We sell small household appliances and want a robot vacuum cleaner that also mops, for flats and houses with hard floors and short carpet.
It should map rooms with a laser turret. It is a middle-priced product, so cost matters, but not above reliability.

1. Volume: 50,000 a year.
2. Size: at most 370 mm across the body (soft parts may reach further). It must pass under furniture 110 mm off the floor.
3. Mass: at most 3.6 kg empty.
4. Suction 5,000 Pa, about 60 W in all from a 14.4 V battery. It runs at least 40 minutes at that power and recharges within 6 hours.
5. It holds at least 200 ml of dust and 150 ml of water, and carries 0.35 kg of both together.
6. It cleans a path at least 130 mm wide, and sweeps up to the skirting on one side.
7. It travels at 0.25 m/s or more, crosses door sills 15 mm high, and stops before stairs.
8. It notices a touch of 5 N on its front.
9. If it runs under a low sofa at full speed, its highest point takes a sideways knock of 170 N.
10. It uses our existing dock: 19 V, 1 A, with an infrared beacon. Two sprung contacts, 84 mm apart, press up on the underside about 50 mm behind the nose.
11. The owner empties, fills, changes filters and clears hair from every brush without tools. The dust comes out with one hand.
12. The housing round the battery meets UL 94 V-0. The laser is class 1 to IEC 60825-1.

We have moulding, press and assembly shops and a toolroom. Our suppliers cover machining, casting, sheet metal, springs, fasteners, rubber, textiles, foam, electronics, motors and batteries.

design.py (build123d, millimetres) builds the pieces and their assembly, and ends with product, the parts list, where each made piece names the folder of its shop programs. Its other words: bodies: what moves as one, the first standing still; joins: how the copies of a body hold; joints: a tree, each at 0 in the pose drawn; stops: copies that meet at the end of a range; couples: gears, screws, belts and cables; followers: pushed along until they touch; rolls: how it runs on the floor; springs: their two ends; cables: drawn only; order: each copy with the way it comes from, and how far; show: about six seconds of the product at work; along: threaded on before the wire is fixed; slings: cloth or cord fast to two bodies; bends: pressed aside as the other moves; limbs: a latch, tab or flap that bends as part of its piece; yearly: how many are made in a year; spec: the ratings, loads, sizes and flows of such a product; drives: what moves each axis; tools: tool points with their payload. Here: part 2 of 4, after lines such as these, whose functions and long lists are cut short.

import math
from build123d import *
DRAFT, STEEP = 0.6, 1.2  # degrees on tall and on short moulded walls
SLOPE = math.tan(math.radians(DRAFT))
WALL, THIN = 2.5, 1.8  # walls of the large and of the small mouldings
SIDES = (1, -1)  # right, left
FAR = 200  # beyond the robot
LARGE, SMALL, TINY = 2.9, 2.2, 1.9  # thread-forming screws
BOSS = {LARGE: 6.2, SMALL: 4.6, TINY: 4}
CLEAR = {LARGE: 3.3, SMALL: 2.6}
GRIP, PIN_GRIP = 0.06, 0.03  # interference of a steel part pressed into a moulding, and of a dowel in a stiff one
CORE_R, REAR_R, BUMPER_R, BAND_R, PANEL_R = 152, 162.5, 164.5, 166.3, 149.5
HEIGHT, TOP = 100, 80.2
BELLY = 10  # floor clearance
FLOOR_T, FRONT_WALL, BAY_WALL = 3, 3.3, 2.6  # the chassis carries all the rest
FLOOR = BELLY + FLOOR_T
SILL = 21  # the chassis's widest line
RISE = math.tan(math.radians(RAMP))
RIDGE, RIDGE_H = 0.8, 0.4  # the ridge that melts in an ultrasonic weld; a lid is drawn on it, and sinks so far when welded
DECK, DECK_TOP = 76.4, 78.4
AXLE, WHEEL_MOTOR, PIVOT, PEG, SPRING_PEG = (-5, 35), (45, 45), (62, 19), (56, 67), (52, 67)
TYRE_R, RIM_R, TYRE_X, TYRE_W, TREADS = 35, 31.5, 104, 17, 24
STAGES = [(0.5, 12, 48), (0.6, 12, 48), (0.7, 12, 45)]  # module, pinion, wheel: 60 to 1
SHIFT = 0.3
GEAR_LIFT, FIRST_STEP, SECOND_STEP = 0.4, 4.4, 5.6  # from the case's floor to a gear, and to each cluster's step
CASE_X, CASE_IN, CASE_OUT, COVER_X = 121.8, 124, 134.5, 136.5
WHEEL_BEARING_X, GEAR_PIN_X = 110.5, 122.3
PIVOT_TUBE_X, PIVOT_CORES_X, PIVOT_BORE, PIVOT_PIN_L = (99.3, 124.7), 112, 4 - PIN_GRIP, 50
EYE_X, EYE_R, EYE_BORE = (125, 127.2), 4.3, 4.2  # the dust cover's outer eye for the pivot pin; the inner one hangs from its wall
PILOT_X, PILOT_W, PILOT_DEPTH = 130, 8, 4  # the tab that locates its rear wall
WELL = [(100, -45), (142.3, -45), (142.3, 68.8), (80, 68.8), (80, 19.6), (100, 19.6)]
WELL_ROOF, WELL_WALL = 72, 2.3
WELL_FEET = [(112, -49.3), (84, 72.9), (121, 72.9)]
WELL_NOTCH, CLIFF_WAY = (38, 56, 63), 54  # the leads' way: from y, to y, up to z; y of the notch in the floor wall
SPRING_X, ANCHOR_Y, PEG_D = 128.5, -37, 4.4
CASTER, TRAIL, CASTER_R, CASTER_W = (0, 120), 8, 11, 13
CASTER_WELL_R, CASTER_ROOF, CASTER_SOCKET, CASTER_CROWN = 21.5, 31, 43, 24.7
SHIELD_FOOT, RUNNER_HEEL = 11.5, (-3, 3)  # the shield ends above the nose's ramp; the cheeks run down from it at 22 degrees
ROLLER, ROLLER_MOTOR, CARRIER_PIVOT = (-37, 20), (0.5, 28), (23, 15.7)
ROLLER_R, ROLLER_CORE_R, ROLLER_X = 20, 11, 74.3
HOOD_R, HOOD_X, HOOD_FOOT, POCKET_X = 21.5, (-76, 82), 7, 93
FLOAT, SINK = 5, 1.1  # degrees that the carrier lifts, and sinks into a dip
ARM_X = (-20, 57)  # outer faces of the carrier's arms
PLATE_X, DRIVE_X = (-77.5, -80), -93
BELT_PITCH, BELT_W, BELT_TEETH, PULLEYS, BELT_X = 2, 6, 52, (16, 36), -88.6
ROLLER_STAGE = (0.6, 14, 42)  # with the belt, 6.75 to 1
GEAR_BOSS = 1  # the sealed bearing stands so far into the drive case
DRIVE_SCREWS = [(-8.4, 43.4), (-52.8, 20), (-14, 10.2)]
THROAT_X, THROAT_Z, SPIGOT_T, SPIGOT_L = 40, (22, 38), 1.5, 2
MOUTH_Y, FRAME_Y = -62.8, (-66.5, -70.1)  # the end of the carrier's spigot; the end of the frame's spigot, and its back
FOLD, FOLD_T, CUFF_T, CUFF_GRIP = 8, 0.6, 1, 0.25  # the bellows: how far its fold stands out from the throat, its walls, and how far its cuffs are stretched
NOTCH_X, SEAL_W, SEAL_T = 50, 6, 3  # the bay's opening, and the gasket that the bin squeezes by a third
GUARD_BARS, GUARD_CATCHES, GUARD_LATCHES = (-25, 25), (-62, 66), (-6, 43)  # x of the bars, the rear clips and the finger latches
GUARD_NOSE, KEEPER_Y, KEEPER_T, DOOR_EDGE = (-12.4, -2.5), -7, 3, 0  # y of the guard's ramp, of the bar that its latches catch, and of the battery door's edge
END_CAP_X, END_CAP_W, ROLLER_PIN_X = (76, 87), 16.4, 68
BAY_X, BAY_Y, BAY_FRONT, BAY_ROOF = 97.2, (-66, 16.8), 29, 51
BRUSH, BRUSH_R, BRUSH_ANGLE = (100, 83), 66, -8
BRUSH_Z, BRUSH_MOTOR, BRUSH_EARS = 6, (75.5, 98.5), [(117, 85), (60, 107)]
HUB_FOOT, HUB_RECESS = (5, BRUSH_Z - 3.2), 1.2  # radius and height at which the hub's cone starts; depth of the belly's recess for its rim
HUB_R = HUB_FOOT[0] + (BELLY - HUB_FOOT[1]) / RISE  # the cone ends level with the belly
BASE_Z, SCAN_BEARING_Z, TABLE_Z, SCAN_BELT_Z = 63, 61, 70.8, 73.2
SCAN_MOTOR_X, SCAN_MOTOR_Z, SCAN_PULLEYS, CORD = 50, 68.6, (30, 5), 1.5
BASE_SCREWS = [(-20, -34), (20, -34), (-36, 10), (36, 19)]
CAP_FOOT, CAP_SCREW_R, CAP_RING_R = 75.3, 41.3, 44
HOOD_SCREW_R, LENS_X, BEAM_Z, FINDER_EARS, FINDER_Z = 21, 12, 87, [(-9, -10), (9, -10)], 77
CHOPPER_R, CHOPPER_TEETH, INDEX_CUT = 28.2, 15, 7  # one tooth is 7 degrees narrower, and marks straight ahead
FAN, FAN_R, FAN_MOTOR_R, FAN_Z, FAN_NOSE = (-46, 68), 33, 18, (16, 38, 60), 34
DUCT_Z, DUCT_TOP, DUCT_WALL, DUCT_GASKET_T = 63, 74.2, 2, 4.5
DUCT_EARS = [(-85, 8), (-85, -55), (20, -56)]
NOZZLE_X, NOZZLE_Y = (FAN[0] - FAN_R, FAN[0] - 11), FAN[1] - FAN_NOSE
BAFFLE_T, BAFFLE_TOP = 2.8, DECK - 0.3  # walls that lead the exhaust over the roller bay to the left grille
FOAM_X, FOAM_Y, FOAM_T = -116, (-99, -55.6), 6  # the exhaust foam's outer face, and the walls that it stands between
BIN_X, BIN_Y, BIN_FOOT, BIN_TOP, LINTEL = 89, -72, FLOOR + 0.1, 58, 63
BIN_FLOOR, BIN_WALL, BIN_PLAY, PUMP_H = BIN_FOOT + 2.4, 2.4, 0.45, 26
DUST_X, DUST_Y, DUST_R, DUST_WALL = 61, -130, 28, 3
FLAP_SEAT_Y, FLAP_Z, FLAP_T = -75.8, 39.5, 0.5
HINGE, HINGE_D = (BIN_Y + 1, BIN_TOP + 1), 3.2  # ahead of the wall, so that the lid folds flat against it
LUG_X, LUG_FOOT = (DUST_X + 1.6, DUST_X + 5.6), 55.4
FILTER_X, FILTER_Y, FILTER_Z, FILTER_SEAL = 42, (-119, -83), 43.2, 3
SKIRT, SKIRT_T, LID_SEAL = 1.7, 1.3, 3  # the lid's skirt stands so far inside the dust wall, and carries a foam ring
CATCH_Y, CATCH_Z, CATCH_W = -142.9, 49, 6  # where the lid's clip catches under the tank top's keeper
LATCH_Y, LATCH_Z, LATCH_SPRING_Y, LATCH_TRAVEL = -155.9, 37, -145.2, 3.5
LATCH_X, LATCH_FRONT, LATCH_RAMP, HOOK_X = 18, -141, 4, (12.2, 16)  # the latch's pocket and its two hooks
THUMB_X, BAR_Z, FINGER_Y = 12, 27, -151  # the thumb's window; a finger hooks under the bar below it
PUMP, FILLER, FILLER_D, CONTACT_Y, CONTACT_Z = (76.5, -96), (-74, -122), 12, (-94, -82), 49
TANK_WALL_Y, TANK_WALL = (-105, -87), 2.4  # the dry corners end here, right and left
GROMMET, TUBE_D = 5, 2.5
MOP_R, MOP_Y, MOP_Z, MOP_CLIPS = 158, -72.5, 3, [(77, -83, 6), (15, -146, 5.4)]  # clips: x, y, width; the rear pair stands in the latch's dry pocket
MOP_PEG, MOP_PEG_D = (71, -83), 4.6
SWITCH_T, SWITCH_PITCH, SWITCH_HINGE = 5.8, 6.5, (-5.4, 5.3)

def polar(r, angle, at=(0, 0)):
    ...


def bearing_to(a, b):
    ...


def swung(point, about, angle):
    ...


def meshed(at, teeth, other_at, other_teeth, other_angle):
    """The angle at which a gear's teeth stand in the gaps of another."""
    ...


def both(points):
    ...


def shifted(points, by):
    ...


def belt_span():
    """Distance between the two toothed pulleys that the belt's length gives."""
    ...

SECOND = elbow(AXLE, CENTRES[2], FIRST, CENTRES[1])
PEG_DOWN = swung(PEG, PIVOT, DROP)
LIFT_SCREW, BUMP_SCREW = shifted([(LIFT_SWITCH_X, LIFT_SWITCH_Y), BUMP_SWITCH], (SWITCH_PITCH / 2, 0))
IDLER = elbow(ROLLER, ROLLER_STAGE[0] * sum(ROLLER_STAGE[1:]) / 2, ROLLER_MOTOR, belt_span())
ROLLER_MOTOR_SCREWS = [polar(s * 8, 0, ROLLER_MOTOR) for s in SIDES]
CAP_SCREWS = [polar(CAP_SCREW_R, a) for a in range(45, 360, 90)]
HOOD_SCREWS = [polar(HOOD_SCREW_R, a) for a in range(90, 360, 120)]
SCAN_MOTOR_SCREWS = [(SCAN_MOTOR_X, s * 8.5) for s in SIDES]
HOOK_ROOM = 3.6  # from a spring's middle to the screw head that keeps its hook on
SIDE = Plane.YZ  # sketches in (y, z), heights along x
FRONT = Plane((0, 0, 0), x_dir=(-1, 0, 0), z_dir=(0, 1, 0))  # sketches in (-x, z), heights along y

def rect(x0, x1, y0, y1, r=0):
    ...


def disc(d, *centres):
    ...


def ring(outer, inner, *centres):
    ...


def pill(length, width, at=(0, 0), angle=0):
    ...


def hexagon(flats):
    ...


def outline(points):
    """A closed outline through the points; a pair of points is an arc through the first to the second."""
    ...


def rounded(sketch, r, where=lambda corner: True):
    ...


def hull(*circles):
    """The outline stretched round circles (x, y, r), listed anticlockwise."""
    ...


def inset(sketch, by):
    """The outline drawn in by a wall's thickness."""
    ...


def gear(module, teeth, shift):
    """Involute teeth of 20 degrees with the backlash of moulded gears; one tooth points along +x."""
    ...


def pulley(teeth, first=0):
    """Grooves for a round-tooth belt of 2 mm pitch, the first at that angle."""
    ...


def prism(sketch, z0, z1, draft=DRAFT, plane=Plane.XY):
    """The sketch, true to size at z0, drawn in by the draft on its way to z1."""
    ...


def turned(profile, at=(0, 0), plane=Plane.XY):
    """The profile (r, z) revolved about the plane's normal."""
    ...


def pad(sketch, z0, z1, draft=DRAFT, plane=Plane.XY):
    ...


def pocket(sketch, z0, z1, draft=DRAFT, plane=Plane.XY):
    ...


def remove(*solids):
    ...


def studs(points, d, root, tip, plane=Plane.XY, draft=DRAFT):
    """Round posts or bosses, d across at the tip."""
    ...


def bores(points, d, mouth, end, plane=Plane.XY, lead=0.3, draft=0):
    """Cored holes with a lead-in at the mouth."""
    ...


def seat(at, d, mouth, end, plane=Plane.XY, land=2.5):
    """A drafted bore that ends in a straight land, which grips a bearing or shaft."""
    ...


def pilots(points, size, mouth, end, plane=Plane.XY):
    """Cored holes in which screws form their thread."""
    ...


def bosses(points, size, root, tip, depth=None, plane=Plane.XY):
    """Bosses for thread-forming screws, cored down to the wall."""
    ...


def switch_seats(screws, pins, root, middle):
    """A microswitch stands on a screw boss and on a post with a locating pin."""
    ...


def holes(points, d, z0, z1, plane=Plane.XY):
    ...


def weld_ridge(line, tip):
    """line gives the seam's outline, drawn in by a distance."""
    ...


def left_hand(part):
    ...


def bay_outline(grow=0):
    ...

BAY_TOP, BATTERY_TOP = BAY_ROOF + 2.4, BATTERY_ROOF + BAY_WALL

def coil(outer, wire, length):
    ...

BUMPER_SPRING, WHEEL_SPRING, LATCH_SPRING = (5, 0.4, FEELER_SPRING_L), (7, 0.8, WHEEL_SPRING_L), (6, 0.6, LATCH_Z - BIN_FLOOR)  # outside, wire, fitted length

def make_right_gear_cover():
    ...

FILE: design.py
def make_left_gear_cover():
    return left_hand(make_right_gear_cover())


def make_motor_pinion():
    with BuildPart() as pinion:
        pad(gear(*STAGES[0][:2], SHIFT), 0.3, 5, 0)
        bores([(0, 0)], 2.3 - GRIP, 0.3, 5, lead=0.2)
    return pinion.part


def make_first_gear():
    with BuildPart() as cluster:
        pad(gear(STAGES[0][0], STAGES[0][2], -SHIFT), 0.7, FIRST_STEP, 0)
        pad(gear(*STAGES[1][:2], SHIFT), FIRST_STEP, 10.35, 0)
        pad(disc(5.6), 0.7, 0.15, 0)
        pocket(ring(19, 6.5), 0.7, 2.4, 2)
        bores([(0, 0)], 2.62, 0.15, 10.35)
    return cluster.part


def make_second_gear():
    with BuildPart() as cluster:
        pad(gear(*STAGES[2][:2], SHIFT), 0.15, SECOND_STEP, 0)
        pad(gear(STAGES[1][0], STAGES[1][2], -SHIFT), SECOND_STEP, 9.8, 0)
        pad(disc(5.6), 9.8, 10.35, 0)
        pocket(ring(23, 6.5), 9.8, 7.8, 2)
        bores([(0, 0)], 2.62, 0.15, 10.35)
    return cluster.part


def make_output_gear():
    hub = WHEEL_BEARING_X + 5 - CASE_IN
    with BuildPart() as wheel:
        pad(gear(STAGES[2][0], STAGES[2][2], -SHIFT), GEAR_LIFT, 5, 0)
        pad(disc(8.2), hub, GEAR_LIFT, -STEEP)
        pocket(ring(25, 9.5), 5, 2.8, 2)
        pocket(disc(5.9), hub, -1, STEEP)
        bores([(0, 0)], 5 - GRIP, -1, 5)
    return wheel.part


AXLE_STEPS = [(6.006, WHEEL_BEARING_X + 4.9 - TYRE_X), (5, CASE_IN + 5.5 - TYRE_X), (4.006, CASE_OUT + 3 - TYRE_X)]  # diameter, and where it ends
AXLE_HEAD, AXLE_FLATS = (0.3, 3), 9


def axle_shank():
    """The stepped shank's profile, from under the head to the tip."""
    (d1, z1), (d2, z2), (d3, z3) = AXLE_STEPS
    return [(d1 / 2, AXLE_HEAD[1]), (d1 / 2, z1 - 0.9), (d2 / 2, z1), (d2 / 2, z2), (d3 / 2, z2 + 0.9), (d3 / 2, z3 - 0.3), (d3 / 2 - 0.3, z3), (0, z3)]


def make_wheel_axle():
    with BuildPart() as axle:
        pad(hexagon(AXLE_FLATS), *AXLE_HEAD, 0)
        add(turned([(0, AXLE_HEAD[1]), *axle_shank()]))
    return axle.part


def make_wheel():
    hub = WHEEL_BEARING_X - TYRE_X
    with BuildPart() as wheel:
        add(turned([(0, 0), (RIM_R, 0), (RIM_R - TYRE_W * math.tan(math.radians(STEEP)), TYRE_W), (RIM_R - 2, TYRE_W), (RIM_R - 2.3, 2), (22.5, 2), (22.2, TYRE_W - 1.5), (20.8, TYRE_W - 1.5), (20.5, 2),
                    (7.2, 2), (7.1, hub - 1), (4.1, hub - 1), (4.1, hub), (0, hub)]))
        pad(Sketch([Rot(0, 0, a) * rect(6.8, RIM_R - 1.8, -0.7, 0.7).face() for a in range(0, 360, 60)]), 2, hub - 1.5, 0)  # spokes
        pocket(hexagon(AXLE_FLATS + 0.1), 0, AXLE_HEAD[1], 0)
        bores([(0, 0)], 6.1, AXLE_HEAD[1], hub)
    return wheel.part


def rim_envelope():
    return prism(disc(2 * RIM_R), 0, TYRE_W, STEEP)


def make_tyre():
    with BuildPart() as tyre:
        add(turned([(RIM_R - 1, 0), (TYRE_R - 0.8, 0), (TYRE_R, 0.8), (TYRE_R, TYRE_W - 0.8), (TYRE_R - 0.8, TYRE_W), (RIM_R - 1, TYRE_W)]))
        remove(rim_envelope())
        for row, edge in enumerate((0, TYRE_W)):  # two staggered rows of tread blocks
            grooves = [Rot(0, 0, 360 * (k + 0.25 + row / 2) / TREADS) * rect(TYRE_R - 1.6, TYRE_R + 1, -1.2, 1.2).face() for k in range(TREADS)]
            pocket(Sketch(grooves), edge, TYRE_W / 2, 0)
    return tyre.part


def well_outline(less=0):
    return inset(outline(WELL), less) & disc(2 * (CORE_R - FRONT_WALL - less))


def well_notch():
    return prism(rect(WELL[3][0] - 1, WELL[3][0] + 4, *WELL_NOTCH[:2]), SILL, WELL_NOTCH[2])


def eye_relief():
    """Under the outer wall, for the pin that cores the outer eye."""
    return prism(rect(EYE_X[1] + 1, FAR, PIVOT[0] - 3, PIVOT[0] + 3), SILL - 5, SILL + 1.5, 0)


def make_right_dust_cover():
    inboard, front, rear = WELL[3][0], WELL[2][1] - 1.6, WELL[0][1]
    case_top = SECOND[1] + STAGES[1][0] * (STAGES[1][2] / 2 + 1 - SHIFT) + 0.6 + THIN + 0.2
    with BuildPart() as cover:
        pad(well_outline(), SILL, WELL_ROOF + 2)
        pad(Sketch([pill(12, 8, (x, y - math.copysign(2, y)), 90).face() for x, y in WELL_FEET]), SILL, SILL + 2, 0)
        pocket(well_outline(WELL_WALL), SILL, WELL_ROOF)
        remove(well_notch())
        holes(WELL_FEET, CLEAR[LARGE], SILL, SILL + 2)
        # Two eyes carry the pivot pin, and a rib keeps the arm between them; the inner eye and a tapered tab locate the cover on the chassis
        eye = disc(2 * EYE_R, PIVOT) + rect(PIVOT[0] - EYE_R, PIVOT[0] + EYE_R, PIVOT[1], SILL)
        add(prism(eye, inboard, EYE_X[1] + 1, 0, SIDE) & prism(rect(inboard, inboard + WELL_WALL, 0, FAR) + rect(*EYE_X, 0, FAR), SILL, FLOOR))
        pad(rect(*EYE_X, PIVOT[0] - EYE_R, front), SILL, WELL_ROOF, -DRAFT)
        pad(rect(PIVOT_TUBE_X[0] - 2.1, PIVOT_TUBE_X[0] - 0.3, PIVOT[0] - 1.5, front), SILL + 0.2, WELL_ROOF, -DRAFT)
        holes([PIVOT], EYE_BORE, inboard - 1, EYE_X[1] + 1, SIDE)
        bores([PIVOT], EYE_BORE, inboard, inboard + 1, SIDE)
        remove(eye_relief())
        tab = outline([(PILOT_W / 2, SILL), (PILOT_W / 2 - 0.05, SILL - 2), (PILOT_W / 2 - 1, SILL - PILOT_DEPTH), (1 - PILOT_W / 2, SILL - PILOT_DEPTH), (0.05 - PILOT_W / 2, SILL - 2), (-PILOT_W / 2, SILL)])
        add(Pos(PILOT_X, 0) * prism(tab, -FAR, 0, 0, FRONT) & prism(rect(0, FAR, rear, rear + WELL_WALL), SILL, FLOOR))
        pad(rect(CASE_IN - 1, CASE_IN + 0.7, SECOND[0] - 5, SECOND[0] + 5), case_top, WELL_ROOF, -DRAFT)  # upper stop
        stop_y = PEG_DOWN[0] - PEG_D / 2
        pad(rect(CASE_X - 3.8, CASE_X - 1.8, stop_y - 9, stop_y), PEG_DOWN[1] - 1.5, WELL_ROOF, -DRAFT)  # lower stop
        studs([(SPRING_X, ANCHOR_Y)], PEG_D, WELL_ROOF, SPRING_PEG[1] - HOOK_ROOM)
        pilots([(SPRING_X, ANCHOR_Y)], SMALL, SPRING_PEG[1] - HOOK_ROOM, WELL_ROOF + 0.3)
        switch_seats([LIFT_SCREW], shifted([LIFT_SCREW], (-SWITCH_PITCH, 0)), WELL_ROOF, PEG_DOWN[1])
    return cover.part


def make_left_dust_cover():
    return left_hand(make_right_dust_cover())


def make_wheel_spring():
    return coil(*WHEEL_SPRING)


# Caster

CHEEK = CASTER_W / 2 + 0.4
STEM_D, STEM_HEAD, STEM_GROOVE = 4, (6.5, 1.5), (3.2, CASTER_SOCKET + 0.3, CASTER_SOCKET + 0.95)  # diameter, height; diameter, from, to
STEM_TOP = CASTER_SOCKET + 3


def make_caster_fork():
    r, top = CASTER_WELL_R - 1.5, CASTER_CROWN + WALL
    with BuildPart() as fork:
        add(turned([(0, CASTER_CROWN), (r, CASTER_CROWN), (r, top - 0.5), (r - 0.5, top), (4.1, top), (4, CASTER_ROOF), (0, CASTER_ROOF)]))
        drum = turned([(0, CASTER_CROWN), (r, CASTER_CROWN), (r - 0.15, SHIELD_FOOT + 0.5), (r - 1, SHIELD_FOOT), (r - 1.15, 0), (0, 0)])
        add((drum - prism(disc(2 * r - 4.4), CASTER_CROWN, 0, -DRAFT)) & prism(rect(-FAR, FAR, 1, FAR), CASTER_CROWN, SHIELD_FOOT))  # shield
        # The cheeks are runners: they lift the caster until its roller takes the sill
        cheeks = prism(rect(CHEEK, CHEEK + WALL, -FAR, FAR) + rect(-CHEEK, -CHEEK - WALL, -FAR, FAR), CASTER_CROWN, 0)
        runner = outline([(-15, CASTER_CROWN), (-TRAIL - 4, CASTER_R - 4), (-TRAIL, RUNNER_HEEL[1]), RUNNER_HEEL, (r - 3.6, SHIELD_FOOT - 0.7), (r - 2, SHIELD_FOOT + 0.3), (r - 2, CASTER_CROWN)])
        add(cheeks & prism(runner, -20, 20, 0, SIDE) & drum)
        holes([(-TRAIL, CASTER_R)], 3 - GRIP, -12, 12, SIDE)
        bores([(0, 0)], STEM_D - GRIP, CASTER_CROWN, CASTER_ROOF)
    return fork.part


def make_caster_roller():
    w, r = CASTER_W / 2, CASTER_R
    with BuildPart() as roller:
        add(turned([(1.58, -w), (3.2, -w), (3.3, -1), (r - 2.6, -1), (r - 2.5, 0.5 - w), (r - 1, 0.5 - w), ((r, 0), (r - 1, w - 0.5)), (r - 2.5, w - 0.5), (r - 2.6, 1), (3.3, 1), (3.2, w), (1.58, w)]))
    return roller.part


def stem_profile(groove=True):
    (head, high), (d, z0, z1), r = STEM_HEAD, STEM_GROOVE, STEM_D / 2
    return [(0, CASTER_CROWN - high), (head / 2 - 0.3, CASTER_CROWN - high), (head / 2, CASTER_CROWN - high + 0.3), (head / 2, CASTER_CROWN), (r, CASTER_CROWN),
            *[(r, z0), (d / 2, z0), (d / 2, z1), (r, z1)] * groove, (r, STEM_TOP - 0.4), (r - 0.4, STEM_TOP), (0, STEM_TOP)]


def make_caster_stem():
    with BuildPart() as stem:
        add(turned(stem_profile()))
    return stem.part


# Brush carrier and main roller


def hood_section(r, foot):
    y, z = ROLLER
    return outline([(y - foot, HOOD_FOOT), (y + foot, HOOD_FOOT), (y + r, z), ((y, z + r), (y - r, z))])


def drive_outline(grow=0):
    return hull((*ROLLER, 13.5 + grow), (*ROLLER_MOTOR, 10.8 + grow), (*IDLER, 13 + grow))


def drive_face():
    return drive_outline(1.6) + disc(BOSS[SMALL] + 0.2, *DRIVE_SCREWS)


def throat(grow=0):
    return rect(-THROAT_X - grow, THROAT_X + grow, THROAT_Z[0] - grow, THROAT_Z[1] + grow, 2 + grow)


def throat_way():
    return prism(throat(), MOUTH_Y, ROLLER[0] - 8, DRAFT, FRONT)


def spigot(end, root):
    """It carries a cuff of the bellows."""
    lead = end + math.copysign(0.5, root - end)
    return prism(throat(SPIGOT_T), root, lead, 0, FRONT) + prism(throat(SPIGOT_T), lead, end, 45, FRONT)


MOTOR_SEAT_Y = -12.5


def ridged(z, y0, y1):
    """The drive plate's inner face, drafted up and down from a flat band at that height."""
    x, lean = -PLATE_X[0], 30 * math.tan(math.radians(0.8))
    return prism(outline([(x + lean, z - 32.5), (x, z - 2.5), (x, z + 2.5), (x + lean, z + 32.5), (FAR, z + 32.5), (FAR, z - 32.5)]), y0, y1, 0, FRONT)


def motor_slots():
    """The roller's motor slides 0.3 each way, to set the belt."""
    return pill(10.7, 10.1, ROLLER_MOTOR, BELT_ANGLE) + [pill(3.4, 2.8, at, BELT_ANGLE) for at in ROLLER_MOTOR_SCREWS]


def make_brush_carrier():
    (y, z), outer, cap = ROLLER, HOOD_R + 2, END_CAP_W / 2 + 0.1
    pivot_y, pivot_z = CARRIER_PIVOT
    two_ways = lambda sketch, middle, low, high: prism(sketch, middle, low) + prism(sketch, middle, high)
    with BuildPart() as carrier:
        # Hood, with the end cap's pocket and the throat
        add(prism(hood_section(outer, outer - 0.15), PLATE_X[1], FAR, 0, SIDE) & two_ways(rect(-FAR, HOOD_X[1] + 2.4, -FAR, FAR), z, 0, 50))
        add(two_ways(rect(HOOD_X[1], POCKET_X + 2.2, y - cap - 2.2, y + cap + 2.2, 1), z, HOOD_FOOT, z + cap + 2))
        add(prism(throat(3) + rect(-THROAT_X - 3, THROAT_X + 3, z, z + 9), MOUTH_Y + SPIGOT_L, y, 0, FRONT) & prism(rect(-THROAT_X - 3, THROAT_X + 3, -FAR, y), z, 50))
        add(spigot(MOUTH_Y, MOUTH_Y + SPIGOT_L + 0.5))
        pad(Sketch([rect(x - 6, x + 6, y - HOOD_R, y - outer - 1).face() for x in GUARD_CATCHES]), z - 2, z, 0)  # ledges for the guard's clips
        studs([(0, y)], 3, z + HOOD_R + 1, 45.75)  # meets the bay's roof at the top of the float
        # Two arms with pivot pegs; their heels meet the battery door when it sinks
        heel = [swung((at, FLOOR), CARRIER_PIVOT, -SINK) for at in (DOOR_EDGE + 1, DOOR_EDGE + 5)]
        arm = outline([(y + HOOD_R, pivot_z - 1.5), (DOOR_EDGE, pivot_z - 1.5), *heel, (DOOR_EDGE + 6, pivot_z - 1.5), (pivot_y - 4, pivot_z - 2.2), (pivot_y, pivot_z - 2.5),
                       ((pivot_y + 2.5, pivot_z), (pivot_y + 1, pivot_z + 2.4)), (y + HOOD_R - 3, 32)])
        for x, out in zip(ARM_X, (-1, 1)):
            add(prism(arm, -FAR, FAR, 0, SIDE) & two_ways(rect(x, x - out * 2.6, -FAR, FAR), pivot_z, BELLY, 40))
            pad(disc(4.9, CARRIER_PIVOT), x - out, x + out * 6, 0, SIDE)
        pad(rect(*ARM_X, KEEPER_Y, KEEPER_Y + KEEPER_T), pivot_z, pivot_z - KEEPER_T)  # bar for the guard's latches
        # Drive case on the left end
        plate = prism(drive_outline(1.9) + disc(BOSS[SMALL] + 0.8, *DRIVE_SCREWS), *PLATE_X, 0, SIDE)
        add(plate & (ridged(z, -FAR, MOTOR_SEAT_Y) + ridged(ROLLER_MOTOR[1], MOTOR_SEAT_Y, FAR)))
        add(prism(drive_face(), DRIVE_X, PLATE_X[1], -1, SIDE) - prism(drive_outline(), PLATE_X[1], DRIVE_X, -DRAFT, SIDE))
        remove(prism(hood_section(HOOD_R, HOOD_R + 0.15), -FAR, FAR, 0, SIDE) & prism(rect(HOOD_X[0] - 0.35, HOOD_X[1] + 0.35, -FAR, FAR), HOOD_FOOT, 50))
        pocket(rect(HOOD_X[1] - 1, POCKET_X, y - cap, y + cap), z + cap, HOOD_FOOT, -DRAFT)
        remove(throat_way())
        pilots(DRIVE_SCREWS, SMALL, DRIVE_X, PLATE_X[1] - 4, SIDE)
        pad(disc(18.4, ROLLER), PLATE_X[1], PLATE_X[1] - GEAR_BOSS, 0, SIDE)
        bores([ROLLER], 15 - GRIP, PLATE_X[1] - GEAR_BOSS, PLATE_X[1] + 3, SIDE)
        holes([ROLLER], 13, PLATE_X[1], HOOD_X[0] + 1, SIDE)
        bores([IDLER], 3 - PIN_GRIP, PLATE_X[1], PLATE_X[1] + 3, SIDE)
        pocket(motor_slots(), *PLATE_X, 0, SIDE)
    return carrier.part


def make_drive_cover():
    face = DRIVE_X - THIN
    with BuildPart() as cover:
        pad(drive_face(), DRIVE_X, face, 0, SIDE)
        studs([ROLLER, IDLER], 7, face, face - 1.6, SIDE)
        bores([ROLLER], 4.15, DRIVE_X, face - 0.4, SIDE)
        bores([IDLER], 3 - PIN_GRIP, DRIVE_X, face - 0.4, SIDE)
        holes(DRIVE_SCREWS, CLEAR[SMALL], DRIVE_X, face, SIDE)
    return cover.part


def belt_point(s, h):
    """The point that lies s along the belt, clockwise from the top of the small pulley, and h outside the pitch line."""
    (r1, r2), span = (n * BELT_PITCH / (2 * math.pi) for n in PULLEYS), belt_span()
    a = math.asin((r1 - r2) / span)
    run, wrap = span * math.cos(a), r2 * (math.pi - 2 * a)
    if s < run:
        return (r1 + h) * math.sin(a) + s * math.cos(a), (r1 + h) * math.cos(a) - s * math.sin(a)
    if s < run + wrap:
        return polar(r2 + h, math.degrees(math.pi / 2 - a - (s - run) / r2), (span, 0))
    s -= run + wrap
    if s < run:
        return span + (r2 + h) * math.sin(a) - s * math.cos(a), -(r2 + h) * math.cos(a) - s * math.sin(a)
    return polar(r1 + h, math.degrees(a - math.pi / 2 - (s - run) / r1))


BELT_ANGLE = bearing_to(ROLLER_MOTOR, IDLER)
SMALL_PULLEY_ANGLE = BELT_ANGLE + bearing_to((0, 0), belt_point((BELT_TEETH - 0.5) * BELT_PITCH, 0))
IDLER_ANGLE = BELT_ANGLE + bearing_to((belt_span(), 0), belt_point(20.5 * BELT_PITCH, 0))
ROLLER_GEAR_ANGLE = meshed(ROLLER, ROLLER_STAGE[2], IDLER, ROLLER_STAGE[1], IDLER_ANGLE) % (360 / ROLLER_STAGE[2])
BELT_Z = PLATE_X[1] - BELT_X  # the belt's middle, out from the drive case's floor
SQUARE = 5  # drive squares of roller and side brush


def square(size, r=0.5):
    return Sketch([Rot(0, 0, 45) * rect(-size / 2, size / 2, -size / 2, size / 2, r).face()])


def make_motor_pulley():
    edge = BELT_Z + BELT_W / 2 + 0.3
    with BuildPart() as wheel:
        pad(pulley(PULLEYS[0]), edge - BELT_W - 0.6, edge, 0)
        pad(disc(6.4), edge - BELT_W - 0.6, 2.4, STEEP)
        pad(disc(12.4), edge, edge + 0.8, 0)  # flange
        seat((0, 0), 2.3 - GRIP, 2.4, edge + 0.8, land=7)
    return wheel.part


def make_idler_pulley():
    edge, end = BELT_Z - BELT_W / 2 - 0.1, PLATE_X[1] - DRIVE_X - 0.15
    with BuildPart() as wheel:
        pad(gear(*ROLLER_STAGE[:2], SHIFT), 0.15, edge - 0.8, 0)
        pad(disc(24.8), edge - 0.8, edge, 0)  # flange
        pad(pulley(PULLEYS[1]), edge, edge + BELT_W + 0.3, 0)
        pocket(ring(17.5, 6.4), edge + BELT_W + 0.3, edge + 1.4, 1)
        studs([(0, 0)], 6, edge + 1, end)
        bores([(0, 0)], 3.12, 0.15, end)
    return wheel.part


def make_roller_gear():
    hub, end = PLATE_X[1] - HOOD_X[0], PLATE_X[1] - DRIVE_X + THIN
    with BuildPart() as wheel:
        pad(gear(ROLLER_STAGE[0], ROLLER_STAGE[2], -SHIFT), GEAR_LIFT, 4.2, 0)
        pocket(disc(20), GEAR_LIFT, 2.2, 2)  # over the bearing's boss
        add(turned([(0, hub), (4.7, hub), (5.03, hub + 0.5), (5.03, GEAR_BOSS), (5.7, GEAR_BOSS), (5.7, 2.2), (2.1, 2.2), (2.1, 4.2), (2, end - 0.3), (1.7, end), (0, end)]))
        pocket(square(SQUARE + 0.25), hub, hub + 5.6)
        pocket(square(SQUARE + 1.45, 1.1), hub, hub + 0.6, 45)  # lead-in
    return wheel.part


BLADE_T, BLADE_FOOT, BAND_T, BAND_W = 1.5, 6, 1.2, 4
PLUG_IN = 6  # depth of the plug in the core
TUFT_D, TUFT_TIP, TUFT_L, TUFT_PITCH, TUFT_STEP = 2.5, 4, 12, 5, 0.6
TUFTS = [(side, k * TUFT_PITCH, side * TUFT_STEP * (abs(k) - 7)) for side in SIDES for k in range(-13, 14) if k * TUFT_PITCH not in GUARD_BARS]  # two chevrons: the side in y, then x and z


def core_envelope():
    r, x, tip = ROLLER_CORE_R, ROLLER_X, HOOD_X[0] - 5
    with BuildPart() as core:
        add(turned([(0, -x), (r + 2, -x), (r + 2, 1.5 - x), (r, 1.5 - x), (r, x - 1.5), (0, x - 1.5)], plane=SIDE))
        add(prism(square(SQUARE, 1), -x, tip, DRAFT, SIDE) & prism(square(SQUARE - 1.6, 0.2), tip, -x, -45, SIDE))  # drive square with its lead-in
    return core.part


def roller_bore():
    """Round for the plug; behind it eight flats, on which the pins for the tufts' holes shut off."""
    r, x = ROLLER_CORE_R - 2.2, ROLLER_X - 1.5 - PLUG_IN
    return prism(disc(2 * r), x, ROLLER_X, 0, SIDE) + prism(outline([polar(r - 0.1, 22.5 + a) for a in range(0, 360, 45)]), x, 2.5 - ROLLER_X, DRAFT, SIDE)


def tuft_place(side, x, z):
    """The foot of a tuft whose tip runs on the roller's circle."""
    reach = math.sqrt(ROLLER_R**2 - (abs(z) + TUFT_TIP / 2) ** 2)
    return Plane((x, side * (reach - TUFT_L), z), x_dir=(1, 0, 0), z_dir=(0, side, 0)).location


def make_roller_core():
    with BuildPart() as core:
        add(core_envelope())
        remove(roller_bore(), *[tuft_place(*tuft) * prism(disc(TUFT_D), TUFT_L / 3, -3) for tuft in TUFTS])
    return core.part


def make_roller_plug():
    r = ROLLER_CORE_R - 2.2 + 0.04
    with BuildPart() as plug:
        add(turned([(0, 0), (ROLLER_CORE_R + 2, 0), (ROLLER_CORE_R + 2, -1.5), (r, -1.5), (r, -4.5), (r - 0.3, -PLUG_IN), (r - 1.6, -PLUG_IN), (r - 1.7, -1.8), (3.3, -1.8), (3.2, -7.8), (0, -7.8)]))
        pad(disc(5), 0, END_CAP_X[0] - ROLLER_X, 0)
        bores([(0, 0)], 3 - PIN_GRIP, END_CAP_X[0] - ROLLER_X, ROLLER_PIN_X - ROLLER_X)
    return plug.part


def make_roller_blade():
    """Both blades are moulded on the core in one shot; four bands round it tie their feet down."""
    x, sleeve = ROLLER_X - 1.7, ring(2 * (ROLLER_CORE_R + BAND_T), 2 * ROLLER_CORE_R)
    notches = [rect(bar - 2.5, bar + 2.5, s * (ROLLER_CORE_R + BAND_T + 0.6), s * FAR, 1) for bar in GUARD_BARS for s in SIDES]
    with BuildPart() as blades:
        pad(rect(-x, x, -ROLLER_R, ROLLER_R, 0.5) - notches - rect(-FAR, FAR, -ROLLER_CORE_R - 0.5, ROLLER_CORE_R + 0.5), -BLADE_T / 2, BLADE_T / 2, 0, FRONT)
        pad(sleeve & rect(-BLADE_FOOT / 2, BLADE_FOOT / 2, -FAR, FAR), -x, x, 0, SIDE)
        for middle in (BAND_W / 2 - x, *GUARD_BARS, x - BAND_W / 2):
            pad(sleeve, middle - BAND_W / 2, middle + BAND_W / 2, 0, SIDE)
    return blades.part


def make_bristle_tuft():
    """It is folded round a wire anchor and driven into its hole; the anchor is left out."""
    r = (TUFT_D + GRIP) / 2
    with BuildPart() as tuft:
        add(turned([(0, 0), (r - TUFT_L / 3 * SLOPE, 0), (r, TUFT_L / 3), (TUFT_TIP / 2, TUFT_L), (0, TUFT_L)]))
    return tuft.part


def felt_outline():
    return ring(19, 7.2)


def make_felt_washer():
    with BuildPart() as washer:
        pad(felt_outline(), 0, 1.5, 0)
    return washer.part


def make_end_cap():
    half, long = END_CAP_W / 2, END_CAP_X[1] - END_CAP_X[0]
    with BuildPart() as cap:
        pad(rect(-half, half, -half, half, 3.5), long, 0)
        seat((0, 0), 10 - GRIP, 0, 4)
        pocket(disc(8), 4, 5.2, 3)
        pocket(rect(2 - half, half - 2, 2 - half, half - 2, 2), long, 6.8)
    return cap.part


BARB = 0.6


def clip(width, root, catch, t, plane):
    """A snap arm that goes on at 30 degrees and pulls off at 45; the plane's x lies across it, with the barb toward -x."""
    section = outline([(0.2, root), (t + 0.3, root), (t - 0.1, catch + 2.6), (0.3, catch + 2.6), (-BARB, catch + BARB + 0.4), (-BARB, catch + BARB), (0, catch)])
    return Part([plane.location * (prism(section, -width, width, 0, Plane.XZ) & prism(rect(-9, 9, -width / 2, width / 2), root, catch + 3)).solid()])


def clip_window(width, z0, z1, plane):
    """The window under a barb, through which the mould reaches it."""
    return Part([plane.location * prism(rect(-1.6, 0.2, -width / 2 - 0.1, width / 2 + 0.1), z0, z1, 0).solid()])


GUARD_FOOT = HOOD_FOOT - 2.4
GUARD_CLIPS = [Plane((x, ROLLER[0] - HOOD_R - 3, 0), x_dir=(0, -1, 0), z_dir=(0, 0, 1)) for x in GUARD_CATCHES]
GUARD_RISE = (GUARD_NOSE[1] - GUARD_NOSE[0]) * RISE
LOOP_Y, LOOP_TOP, LOOP_T, LOOP_W = -13, 30, 1.7, 12  # the finger latches' springs


def latch_notch(x):
    """Room for a finger ahead of a latch."""
    return prism(rect(x - LOOP_W / 2 - 1.2, x + LOOP_W / 2 + 1.2, LOOP_Y + LOOP_T, DOOR_EDGE), GUARD_FOOT, LOOP_TOP, 0)


def across_latch(section, x):
    return prism(section, x - LOOP_W, x + LOOP_W, 0, SIDE) & prism(rect(x - LOOP_W / 2, x + LOOP_W / 2, -FAR, FAR), HOOD_FOOT, LOOP_TOP + 1)


def finger_latch(x):
    """A U spring. A finger pulls its free leg back by 1.5, and the square barb leaves the carrier's bar."""
    face, catch, tip, t = KEEPER_Y - 0.1, CARRIER_PIVOT[1] + 0.1, HOOD_FOOT + 0.8, LOOP_T
    middle, r, lean = (LOOP_Y + face) / 2, (face - LOOP_Y) / 2 - 0.2, 0.25
    bend = LOOP_TOP - r
    section = outline([(LOOP_Y, HOOD_FOOT), (LOOP_Y + t, HOOD_FOOT), (LOOP_Y + t + lean, bend), ((middle, LOOP_TOP - t), (face - t - lean + 0.1, bend)), (face - t + 0.1, tip), (face - 0.1, tip), (face, catch),
                       (face + 0.9, catch), (face + 0.9, catch + 0.4), (face - 0.1, catch + 2.4), (middle + r, bend), ((middle, LOOP_TOP), (middle - r, bend))])
    return across_latch(section, x)


def make_roller_guard():
    (y, z), (heel, nose), cap = ROLLER, GUARD_NOSE, END_CAP_W / 2 + 0.1
    ramp = outline([(-FAR, GUARD_FOOT), (heel, GUARD_FOOT), (nose, GUARD_FOOT + GUARD_RISE), (nose, HOOD_FOOT + GUARD_RISE - 0.4), (heel + 0.7, HOOD_FOOT), (-FAR, HOOD_FOOT)])
    with BuildPart() as guard:
        add(prism(ramp, -FAR, FAR, 0, SIDE) & prism(rect(PLATE_X[0], POCKET_X + 2, y - HOOD_R - 6, nose, 3), 0, z, 0))
        pocket(rect(-ROLLER_X - 1, ROLLER_X + 1, y - 16.5, y + 16.5, 2) - [rect(x - 1, x + 1, -FAR, FAR) for x in GUARD_BARS], GUARD_FOOT, HOOD_FOOT, 0)
        pad(rect(END_CAP_X[0] + 2, END_CAP_X[1] + 0.4, y - 1, y + 1), HOOD_FOOT, z - END_CAP_W / 2)  # carries the end cap
        # This channel keeps the roller on its square, and fills the end of the carrier's pocket, which locates the guard
        pad(rect(END_CAP_X[1] + 0.1, POCKET_X, y - cap, y + cap) - rect(END_CAP_X[1] + 2.1, FAR, y - cap + 2, y + cap - 2), HOOD_FOOT, z + 4)
        add([clip(10, HOOD_FOOT, z, 1.6, plane) for plane in GUARD_CLIPS])
        remove(*[clip_window(10, GUARD_FOOT, HOOD_FOOT, plane) for plane in GUARD_CLIPS], *[latch_notch(x) for x in GUARD_LATCHES])
        add([finger_latch(x) for x in GUARD_LATCHES])
    return guard.part


LIP_H, LIP_W = 3, 6.5

LIP_SECTION = [(0, 0), (-LIP_W, 0), (-LIP_W, -LIP_H), (-round((LIP_H - 0.3) / RISE, 1), -LIP_H), (0, -0.3)]  # a wedge that rides over sills


def make_guard_lip():
    with BuildPart() as lip:
        pad(outline(LIP_SECTION), -ROLLER_X, ROLLER_X, 0, SIDE)
    return lip.part


def make_throat_bellows():
    """One slack fold: the carrier floats without rubbing on anything."""
    front, back, cuff = MOUTH_Y, FRAME_Y[0], SPIGOT_T + CUFF_T
    r = (front - back) / 2 - 0.05
    with BuildPart() as hollow:
        pad(throat(FOLD - FOLD_T), front - FOLD_T, back + FOLD_T, 0, FRONT)
        fillet(hollow.edges().group_by(Axis.Y)[0] + hollow.edges().group_by(Axis.Y)[-1], r - FOLD_T)
    with BuildPart() as bellows:
        pad(throat(FOLD), front, back, 0, FRONT)
        fillet(bellows.edges().group_by(Axis.Y)[0] + bellows.edges().group_by(Axis.Y)[-1], r)
        pad(throat(cuff), front + SPIGOT_L - 0.2, back - SPIGOT_L + 0.4, 0, FRONT)
        remove(hollow.part, prism(throat(SPIGOT_T - CUFF_GRIP), front + SPIGOT_L, back - SPIGOT_L, 0, FRONT))
    return bellows.part


def make_throat_frame():
    """It lies against the back of the roller bay; two lugs locate it in the corners of the opening."""
    with BuildPart() as frame:
        pad(rect(-NOTCH_X - 4, NOTCH_X + 4, FLOOR, BAY_TOP, 2), FRAME_Y[1], FRAME_Y[1] + 2.5, 0, FRONT)
        remove(prism(bay_outline(BAY_WALL), BELLY, BAY_TOP + 1))
        add(spigot(FRAME_Y[0], FRAME_Y[1]))
        pad(Sketch([rect(s * (NOTCH_X - 3), s * (NOTCH_X - 0.55), BAY_ROOF - 3, BAY_ROOF - 0.1).face() for s in SIDES]), FRAME_Y[1], FRAME_Y[0], STEEP, FRONT)
        pocket(throat(), FRAME_Y[0], FRAME_Y[1], -STEEP, FRONT)
    return frame.part


def throat_gasket_outline():
    return throat(SEAL_W) - throat()


def make_throat_gasket():
    with BuildPart() as gasket:
        pad(throat_gasket_outline(), 0, SEAL_T, 0)
    return gasket.part


# Side brush

BRUSH_ARMS, SLEEVE_R, BRISTLE_D = range(0, 360, 120), 25, 3


def make_bristle_bundle():
    """As it lies on the floor; free, its tip hangs 3 lower."""
    with BuildPart() as bundle:
        pad(disc(BRISTLE_D, (0, BRUSH_Z)), 13, SLEEVE_R + 5, 0, SIDE)
        sections = [SIDE.offset(x) * Pos(0, z) * Face(Wire(Edge.make_ellipse(a, b))) for x, z, a, b in ((SLEEVE_R + 5, BRUSH_Z, BRISTLE_D / 2, BRISTLE_D / 2), (BRUSH_R, 1.3, 2.2, 1.2))]
        loft(sections, ruled=True)
    return bundle.part


def make_brush_hub():
    (foot, low), high, rim = HUB_FOOT, BRUSH_Z + 3.2, BELLY + 0.4
    with BuildPart() as hub:
        add(turned([(0, low + 2), (3.6, low + 2), (3.8, low), (foot, low), (HUB_R, BELLY), (HUB_R, rim), (HUB_R - 2.2, rim), (8.6, low + 3.4), (5.2, low + 3.4), (5.1, high), (0, high)]))
        sleeve = turned([(0, 9.5), (3, 9.5), (2.6, SLEEVE_R), (0, SLEEVE_R)], (0, BRUSH_Z), SIDE)
        add([Rot(0, 0, a) * sleeve for a in BRUSH_ARMS])
        remove(*[Rot(0, 0, a) * prism(disc(BRISTLE_D, (0, BRUSH_Z)), 13, BRUSH_R, 0, SIDE) for a in BRUSH_ARMS])
        pocket(square(SQUARE + 0.15), high, BRUSH_Z + 0.2, 0)
        holes([(0, 0)], CLEAR[SMALL], low, high)
    return hub.part


# Laser scanner


def make_scanner_base():
    top, motor = BASE_Z + 2, (SCAN_MOTOR_X, 0)
    with BuildPart() as base:
        pad(hull((-31, -29, 10), (26, -29, 10), (*motor, 17), (30, 25, 10), (-31, 25, 10)), BASE_Z, top, 0)
        # Bearing housing, with a floor for the fixed coil
        bore, floor = 21 - GRIP / 2, SCAN_BEARING_Z - 3
        add(turned([(0, floor - 2), (22, floor - 2), (23.1, floor), (23.2, BASE_Z), (23.1, SCAN_BEARING_Z + 7), (0, SCAN_BEARING_Z + 7)]))
        remove(turned([(0, floor), (19.4, floor), (19.5, SCAN_BEARING_Z), (bore, SCAN_BEARING_Z), (bore, SCAN_BEARING_Z + 2.6), (bore + 0.1, SCAN_BEARING_Z + 6.5), (bore + 0.4, SCAN_BEARING_Z + 7), (0, SCAN_BEARING_Z + 7)]))
        pad(disc(29.2, motor), top, SCAN_MOTOR_Z + 1.6)  # motor tower
        pocket(disc(25.4, motor), BASE_Z, SCAN_MOTOR_Z)
        bores([motor], 6.1, SCAN_MOTOR_Z, SCAN_MOTOR_Z + 2)
        holes(SCAN_MOTOR_SCREWS, 2.2, SCAN_MOTOR_Z, SCAN_MOTOR_Z + 2)
        bosses(CAP_SCREWS, SMALL, top, CAP_FOOT)
        holes(BASE_SCREWS, CLEAR[LARGE], BASE_Z, top)
        pocket(pill(9, 4, (0, 14.5), 90), floor - 2, floor, 0)  # way for the coil's lead
    return base.part


def make_turntable():
    drum, hub, top = SCAN_PULLEYS[0] - CORD / 2, 15 + GRIP / 2, TABLE_Z + 1.5
    with BuildPart() as table:
        add(turned([(hub - 2, SCAN_BEARING_Z), (hub - 0.4, SCAN_BEARING_Z), (hub - 0.1, SCAN_BEARING_Z + 0.5), (hub, SCAN_BEARING_Z + 4.4), (hub, SCAN_BEARING_Z + 7), (16.3, SCAN_BEARING_Z + 7), (16.4, TABLE_Z), (drum + 2, TABLE_Z), (drum + 2, top - 0.5),
                    (drum, top), (drum, SCAN_BELT_Z + 0.9), (drum - 1.6, SCAN_BELT_Z + 0.9), (drum - 1.7, top + 0.3), (5, top + 0.3), (5, TABLE_Z), (hub - 2.25, TABLE_Z)]))
        gaps = [Rot(0, 0, 90 + a) * rect(20, 35, -2.5, 2.5).face() for a in (*range(0, 360, 360 // CHOPPER_TEETH), INDEX_CUT)]
        pad(ring(2 * CHOPPER_R + 1.2, 2 * CHOPPER_R - 1.2) - gaps, TABLE_Z, TABLE_Z - 3, 0)  # slotted ring for the light barrier
        bosses(FINDER_EARS, SMALL, top, FINDER_Z, 5.2)
        holes(HOOD_SCREWS, CLEAR[SMALL], TABLE_Z, top + 1)
    return table.part


def lens_windows():
    return disc(8.4, *both([(LENS_X, BEAM_Z)]))


def make_scanner_hood():
    foot, top, r = SCAN_BELT_Z + 0.9, HEIGHT - 3.4, SCAN_PULLEYS[0] - 0.5
    with BuildPart() as hood:
        add(turned([(r - 1.6, foot), (r, foot), (r + 1.6, foot + 0.4), (r + 1.6, foot + 1.3), (r, foot + 1.4), (r - 0.25, top - 1), (r - 1.2, top), (0, top), (0, top - 1.6), (r - 1.85, top - 1.6)]))
        bosses(HOOD_SCREWS, SMALL, top - 1.6, TABLE_Z + 1.8, 16)
        pocket(lens_windows(), 20, 40, 0, FRONT)
    return hood.part


def make_scanner_pulley():
    drum = SCAN_PULLEYS[1] - CORD / 2
    with BuildPart() as wheel:
        add(turned([(1 - GRIP / 2, -2.2), (drum + 1.6, -2.2), (drum + 1.6, -1.3), (drum, -0.8), (drum, 0.8), (drum + 1.6, 1.2), (drum + 1.6, 2), (1 - GRIP / 2, 2)]))
        pocket(ring(6.6, 4.2), 2, -0.6, 2)
    return wheel.part


# Air path


def duct_outline(less=0):
    x = FILTER_X + 6
    corners = [(-x, FILTER_Y[0] - 6), (x, FILTER_Y[0] - 6), (x, -72), (-28, -44), (-44.6, -26), (-44.6, 40), (FAN[0] + 23, 54), (FAN[0] + 23, 77), (-37, 91), (-69, 91), (-79.5, 70), (-79.5, -90)]
    return inset(rounded(outline(corners), 10), less)


def filter_window():
    return rect(3 - FILTER_X, FILTER_X - 3, FILTER_Y[0] + 3, FILTER_Y[1] - 3, 3)


def make_duct():
    floor = DUCT_Z + DUCT_WALL
    with BuildPart() as duct:
        pad(duct_outline() + [pill(16, 8.4, polar(4, a, at), a) for at, a in zip(DUCT_EARS, (0, 0, -110))], DUCT_Z, floor, 0)
        pad(duct_outline() - duct_outline(THIN), floor, DUCT_TOP - RIDGE_H)
        add(weld_ridge(lambda less: duct_outline(THIN / 2 + less), DUCT_TOP))
        pocket(filter_window(), DUCT_Z, floor, 0)
        holes([FAN], 30, DUCT_Z, floor)
        holes(DUCT_EARS, CLEAR[LARGE], DUCT_Z, floor)
        pad(rect(*NOZZLE_X, NOZZLE_Y, NOZZLE_Y + 1.4), DUCT_Z, FAN_Z[2] + 0.5, 0)  # shuts the gap over the fan's nozzle
    return duct.part


def make_duct_lid():
    with BuildPart() as lid:
        pad(duct_outline(), DUCT_TOP, DUCT_TOP + DUCT_WALL, 0)
        pad(duct_outline(THIN) - duct_outline(THIN + 1.1), DUCT_TOP, DUCT_TOP - 1, 0)  # tongue that locates it for welding
    return lid.part


def make_fan_cup():
    r, foot = FAN_MOTOR_R, FAN_Z[0]
    with BuildPart() as cup:
        add(turned([(r - 7, FLOOR), (r + 2.6, FLOOR), (r + 3, FLOOR + 1), (r + 3.1, 30), (r - 0.5, 30), (r - 0.5, foot), (r - 7, foot)]))
    return cup.part


def fan_gasket_outline():
    return ring(42, 30)


def bin_gasket_outline():
    return inset(filter_window(), -6) - filter_window()


def exhaust_foam_outline():
    """A little wider than its chamber."""
    return rect(FOAM_Y[0] + BAFFLE_T / 2 - 0.9, FOAM_Y[1] - BAFFLE_T / 2 + 0.9, FLOOR, DECK, 1)


def battery_pad_outline():
    return rect(-30, 30, -10, 10, 2)


def filter_outline(less=0):
    return rect(less - FILTER_X, FILTER_X - less, FILTER_Y[0] + less, FILTER_Y[1] - less, 3)


def foam(sketch, thickness):
    with BuildPart() as sheet:
        pad(sketch, 0, thickness, 0)
    return sheet.part


def make_fan_gasket():
    return foam(fan_gasket_outline(), DUCT_GASKET_T)


def make_bin_gasket():
    return foam(bin_gasket_outline(), DUCT_GASKET_T)


def make_exhaust_foam():
    return foam(exhaust_foam_outline(), FOAM_T)


def make_battery_pad():
    return foam(battery_pad_outline(), 2.5)


def make_foam_filter():
    return foam(filter_outline(0.2), 3)


# Bin, tank and mop


def bin_outline(less=0):
    return rounded(rect(less - BIN_X, BIN_X - less, -FAR, BIN_Y - less) & disc(2 * (REAR_R - less)), 4 - less)


def dust_outline(grow=0, front=BIN_Y - DUST_WALL):
    return rounded(rect(-DUST_X - grow, DUST_X + grow, DUST_Y - grow, front), DUST_R + grow, lambda v: v.Y < -100)


MOP_CATCHES = [(width, Plane((s * x, y, 0), x_dir=(-s, 0, 0), z_dir=(0, 0, 1))) for x, y, width in MOP_CLIPS for s in SIDES]
LID_CLIP = Plane((0, CATCH_Y, 0), x_dir=(0, -1, 0), z_dir=(0, 0, -1))


def hinge_lugs(back):
    return Sketch([rect(s * LUG_X[0], s * LUG_X[1], back, HINGE[0] + HINGE_D).face() for s in SIDES])


def finger_notch():
    return prism(rect(-THUMB_X, THUMB_X, -FAR, FINGER_Y, 3), BAR_Z, BIN_FOOT, -DRAFT)


def tank_outline(less=0):
    """The weld's line along the walls round the water, drawn in."""
    wall = TANK_WALL / 2 + less
    dry = [rect(0, s * FAR, y - wall, 0) for s, y in zip(SIDES, TANK_WALL_Y)] + [rect(-LATCH_X - wall, LATCH_X + wall, -FAR, LATCH_FRONT + wall, 1.5 + less)]
    return bin_outline(BIN_WALL / 2 + less) - dust_outline(DUST_WALL - BIN_WALL / 2 + less, 0) - dry


def make_bin():
    inner = bin_outline(1)
    with BuildPart() as box:
        pad(bin_outline(), BIN_FOOT, BIN_FLOOR, 0)
        pad(bin_outline() - bin_outline(BIN_WALL), BIN_FLOOR, BIN_TOP)
        # Walls between dust, water and the dry corners
        walls = dust_outline(DUST_WALL, BIN_Y) - dust_outline()
        walls += [rect(s * (DUST_X + 1), s * BIN_X, y - TANK_WALL, y) for s, y in zip(SIDES, TANK_WALL_Y)]
        walls += rect(-LATCH_X - 2.4, LATCH_X + 2.4, -FAR, LATCH_FRONT + 2.4, 3) - rect(-LATCH_X, LATCH_X, -FAR, LATCH_FRONT)
        pad(walls & inner, BIN_FLOOR, BIN_TOP)
        # Guides of the latch and the peg of its spring; the bar between thumb and finger is the handle, and stops the latch
        guides = [rect(s * (LATCH_X - 2), s * (LATCH_X + 1), y0, y1) for s in SIDES for y0, y1 in ((LATCH_Y + 1.1, LATCH_Y + 2.7), (-160.5, LATCH_Y - 1.1))]
        pad(Sketch([g.face() for g in guides]), BIN_FLOOR, LATCH_Z - LATCH_TRAVEL - 1)
        studs([(0, LATCH_SPRING_Y)], 4, BIN_FLOOR, 24)
        pocket(rect(-THUMB_X, THUMB_X, -FAR, LATCH_Y), LATCH_Z - LATCH_TRAVEL, BIN_TOP, -DRAFT)
        remove(finger_notch())
        pad(rect(-THROAT_X - 5, THROAT_X + 5, FLAP_SEAT_Y, BIN_Y - 1), BIN_FLOOR, FLAP_Z + 4.5)  # seat of the flap
        pocket(throat(), BIN_Y, FLAP_SEAT_Y, 0, FRONT)  # dirt inlet
        pad(hinge_lugs(BIN_Y - 1.5), LUG_FOOT, BIN_TOP, 0)
        holes([HINGE], HINGE_D + 0.3, -DUST_X - 4, DUST_X + 4, SIDE)
        # The weld's ridge runs right round the water; two short ones hold the ends that close the hinge
        pocket(disc(2 * FAR) - rect(-DUST_X, DUST_X, BIN_Y - 2 * DUST_WALL, 0), BIN_TOP - RIDGE_H, BIN_TOP, 0)
        add(weld_ridge(tank_outline, BIN_TOP))
        pad(Sketch([rect(s * (DUST_X + 1), s * (DUST_X + 1 + RIDGE), y + 1, BIN_Y - 6).face() for s, y in zip(SIDES, TANK_WALL_Y)]), BIN_TOP - RIDGE_H, BIN_TOP, 35)
        # Pump seat, its outlet, the notch for its tube's grommet, and the contacts' notch
        pad(ring(16, 13.2, PUMP), BIN_FLOOR, BIN_FLOOR + 3, 0)
        holes([PUMP], 3.7, BIN_FOOT, BIN_FLOOR)
        bores(both([MOP_PEG]), MOP_PEG_D + 0.3, BIN_FOOT, BIN_FLOOR)
        pocket(rect(PUMP[0] - GROMMET / 2, PUMP[0] + GROMMET / 2, TANK_WALL_Y[0] - 4, TANK_WALL_Y[0] + 1), BIN_TOP - GROMMET, BIN_TOP, -STEEP)
        pocket(rect(BIN_X - 4, BIN_X + 1, *CONTACT_Y), CONTACT_Z, BIN_TOP, -DRAFT)
        remove(*[Part([plane.location * prism(rect(-0.05, 2.2, -width / 2 - 0.2, width / 2 + 0.2), BIN_FOOT, BIN_FLOOR, 0).solid()]) for width, plane in MOP_CATCHES])
    return box.part


def hinge_room():
    return prism(pill(2 * HINGE_D + 0.3, HINGE_D + 0.3, (HINGE[0], HINGE[1] + RIDGE_H - HINGE_D / 2), 90), -DUST_X - 4, DUST_X + 4, 0, SIDE)


def make_tank_top():
    top, tongue = BIN_TOP + 2, BIN_WALL / 2 - 0.3
    with BuildPart() as plate:
        pad(bin_outline(0.45) - dust_outline(0.5, 0), BIN_TOP, top, 0)
        caps = pill(10.4, 2 * HINGE_D, (HINGE[0] - 2, HINGE[1] + RIDGE_H)) & rect(-FAR, FAR, BIN_TOP, FAR)
        for side in SIDES:  # they close the lid's hinge
            pad(caps, side * LUG_X[0], side * LUG_X[1], 0, SIDE)
        remove(hinge_room())
        grommet = rect(PUMP[0] - GROMMET, PUMP[0] + GROMMET, TANK_WALL_Y[0] - 8, TANK_WALL_Y[0])
        pad(tank_outline(tongue) - tank_outline(tongue + 1.2) - grommet, BIN_TOP, BIN_TOP - 1.5, 0)  # tongue that locates it for welding, and keeps the flash in
        studs([(PUMP[0] + s * 4.5, PUMP[1]) for s in SIDES], 2.2, BIN_TOP, BIN_FLOOR + PUMP_H + RIDGE_H, draft=1)  # they keep the pump in its seat
        bores([FILLER], FILLER_D, top, BIN_TOP)
        pocket(Sketch([rect(s * (HOOK_X[0] - 0.3), s * (HOOK_X[1] + 0.3), LATCH_Y - 1.15, LATCH_Y + LATCH_RAMP + 0.1).face() for s in SIDES]), BIN_TOP, top, 0)
        # Keeper of the lid's clip, and the opening in which a fingertip gets under the lid's tail
        pad(rect(-CATCH_W, CATCH_W, CATCH_Y, CATCH_Y + 1.8), BIN_TOP, CATCH_Z)
        pocket(rect(-9, 9, CATCH_Y - 10.5, CATCH_Y, 2), BIN_TOP, top, 0)
    return plate.part


def skirt_outline(less=0):
    return rounded(dust_outline(-SKIRT - less, BIN_Y - DUST_WALL - SKIRT - less), 1.5, lambda v: v.Y > -90)


def make_bin_lid():
    top = BIN_TOP + 2
    with BuildPart() as lid:
        pad(dust_outline(0.2, HINGE[0]), BIN_TOP, top, 0)
        pad(disc(HINGE_D, HINGE), -DUST_X - 3.7, DUST_X + 3.7, 0, SIDE)
        pad(inset(filter_outline(), -5.4) - inset(filter_outline(), -3.8), BIN_TOP, BIN_TOP - FILTER_SEAL, 0)  # collar that squeezes the filter's seal
        pad(skirt_outline() - skirt_outline(SKIRT_T), BIN_TOP, BIN_TOP - LID_SEAL)
        # The tail is the grip; its clip clicks in with 5 N
        pad(rect(-8, 8, CATCH_Y - 3.5, DUST_Y + 2, 2), top, top + THIN, 0)
        add(clip(CATCH_W, -top, -CATCH_Z, 1.3, LID_CLIP))
        remove(clip_window(CATCH_W, -top - THIN, -top, LID_CLIP))
        pocket(filter_window() - [rect(x - 1.2, x + 1.2, -FAR, FAR) for x in (-13, 13)], BIN_TOP, top, 0)
    return lid.part


def lid_seal_outline():
    return inset(skirt_outline(), -LID_SEAL) - skirt_outline()


def make_lid_seal():
    return foam(lid_seal_outline(), LID_SEAL)


def make_filter_frame():
    band = BIN_TOP - FILTER_SEAL
    with BuildPart() as frame:
        pad(inset(filter_outline(), -1.6), band, FILTER_Z, 1)
        pad(inset(filter_outline(), -1.6), band, BIN_TOP, 0)
        pocket(inset(filter_outline(), -0.1), BIN_TOP, FILTER_Z + 1.5, 1)
        pocket(filter_window() - [rect(x - 1.2, x + 1.2, -FAR, FAR) for x in (-13, 13)], FILTER_Z, FILTER_Z + 1.5, 0)
    return frame.part


def filter_seal_outline():
    return inset(filter_outline(), -1.6 - FILTER_SEAL) - inset(filter_outline(), -1.6)


def make_filter_seal():
    return foam(filter_seal_outline(), FILTER_SEAL)


FLAP_AT = (FLAP_SEAT_Y + (FLAP_Z - BIN_FLOOR) * SLOPE, FLAP_Z)


def flap_outline():
    """It bends at y = 0."""
    return rect(-THROAT_X - 3, THROAT_X + 3, THROAT_Z[0] - 2 - FLAP_Z, 4, 2)


def make_inlet_flap():
    return foam(flap_outline(), FLAP_T)


def make_tube_grommet():
    """It slides into its notch, and the tank's top squeezes it."""
    r, half = GROMMET / 2, TANK_WALL / 2
    with BuildPart() as grommet:
        section = rect(-r - 0.35, r + 0.35, -half - 0.5, half + 0.5) + [rect(-r - 1.5, r + 1.5, s * half, s * (half + 1.2), 0.3) for s in SIDES]
        for side in SIDES:
            pad(section, 0, side * (r + 0.35), 0)
        holes([(0, 0)], TUBE_D, -GROMMET, GROMMET, FRONT)
    return grommet.part


def make_filter_mesh():
    return foam(filter_outline(0.2), 0.3)


def make_pleated_filter():
    """Its felt edge band seals in the frame; drawn as squeezed."""
    pleats, half, high = 18, FILTER_X - 1.2, 10
    zigzag = [(-half + k * half / pleats, 0.6 + k % 2 * (high - 2)) for k in range(2 * pleats + 1)]
    with BuildPart() as pack:
        pad(filter_outline(0.04) - filter_outline(1.6), 0, high, -1)
        add(prism(outline(zigzag + [(x, z + 0.9) for x, z in zigzag[::-1]]), *FILTER_Y, 0, FRONT) & prism(filter_outline(1), 0, high, 0))
    return pack.part


def make_bin_latch():
    """A thumb pad between two legs, each with a hook behind the shell's lintel."""
    tip, y, (inner, outer) = LINTEL + 2.5, LATCH_Y, HOOK_X
    twice = lambda x0, x1, y0, y1: Sketch([rect(s * x0, s * x1, y0, y1).face() for s in SIDES])
    with BuildPart() as latch:
        pad(rect(0.4 - THUMB_X, THUMB_X - 0.4, -161.6, LATCH_FRONT - 0.8, 1.5) + rect(-outer + 0.3, outer - 0.3, y - 1.05, y + LATCH_RAMP + 3), LATCH_Z, LATCH_Z + 2, 0)  # thumb pad and spring seat
        legs = twice(inner - 0.4, LATCH_X - 0.3, y - 1.05, y + 1.05)
        pad(legs, LATCH_Z, BIN_FLOOR + LATCH_TRAVEL)
        pad(legs, LATCH_Z, BIN_TOP)
        # Hooks, each with a rib that carries its ramp of 35 degrees
        ramp = outline([(y - 2, LATCH_Z), (y + LATCH_RAMP + 1, LATCH_Z), (y + LATCH_RAMP + 1, tip - (LATCH_RAMP + 1.5) * math.tan(math.radians(35))), (y - 0.5, tip), (y - 2, tip)])
        add((prism(twice(inner, outer, y - 0.8, y + 0.8), BIN_TOP, tip) + prism(twice(inner + 0.8, outer - 0.8, y, y + LATCH_RAMP), LATCH_Z + 2, tip)) & prism(ramp, -LATCH_X, LATCH_X, 0, SIDE))
        studs([(0, LATCH_SPRING_Y)], 4, LATCH_Z, LATCH_Z - 6)
    return latch.part


def make_latch_spring():
    return coil(*LATCH_SPRING)


def make_filler_plug():
    r = FILLER_D / 2
    with BuildPart() as plug:
        pad(hull((0, 0, r + 2.5), (0, 14, 3.5)), 0, 1.6, 0)
        add(turned([(r - 1.8, 0), (r + 0.3, 0), (r + 0.3, -2.1), (r + 0.7, -2.5), (r + 0.7, -2.9), (r - 0.5, -4.5), (r - 1.7, -4.5)]))
        holes([(0, 0)], 1.3, 0, 1.6)  # vent
    return plug.part
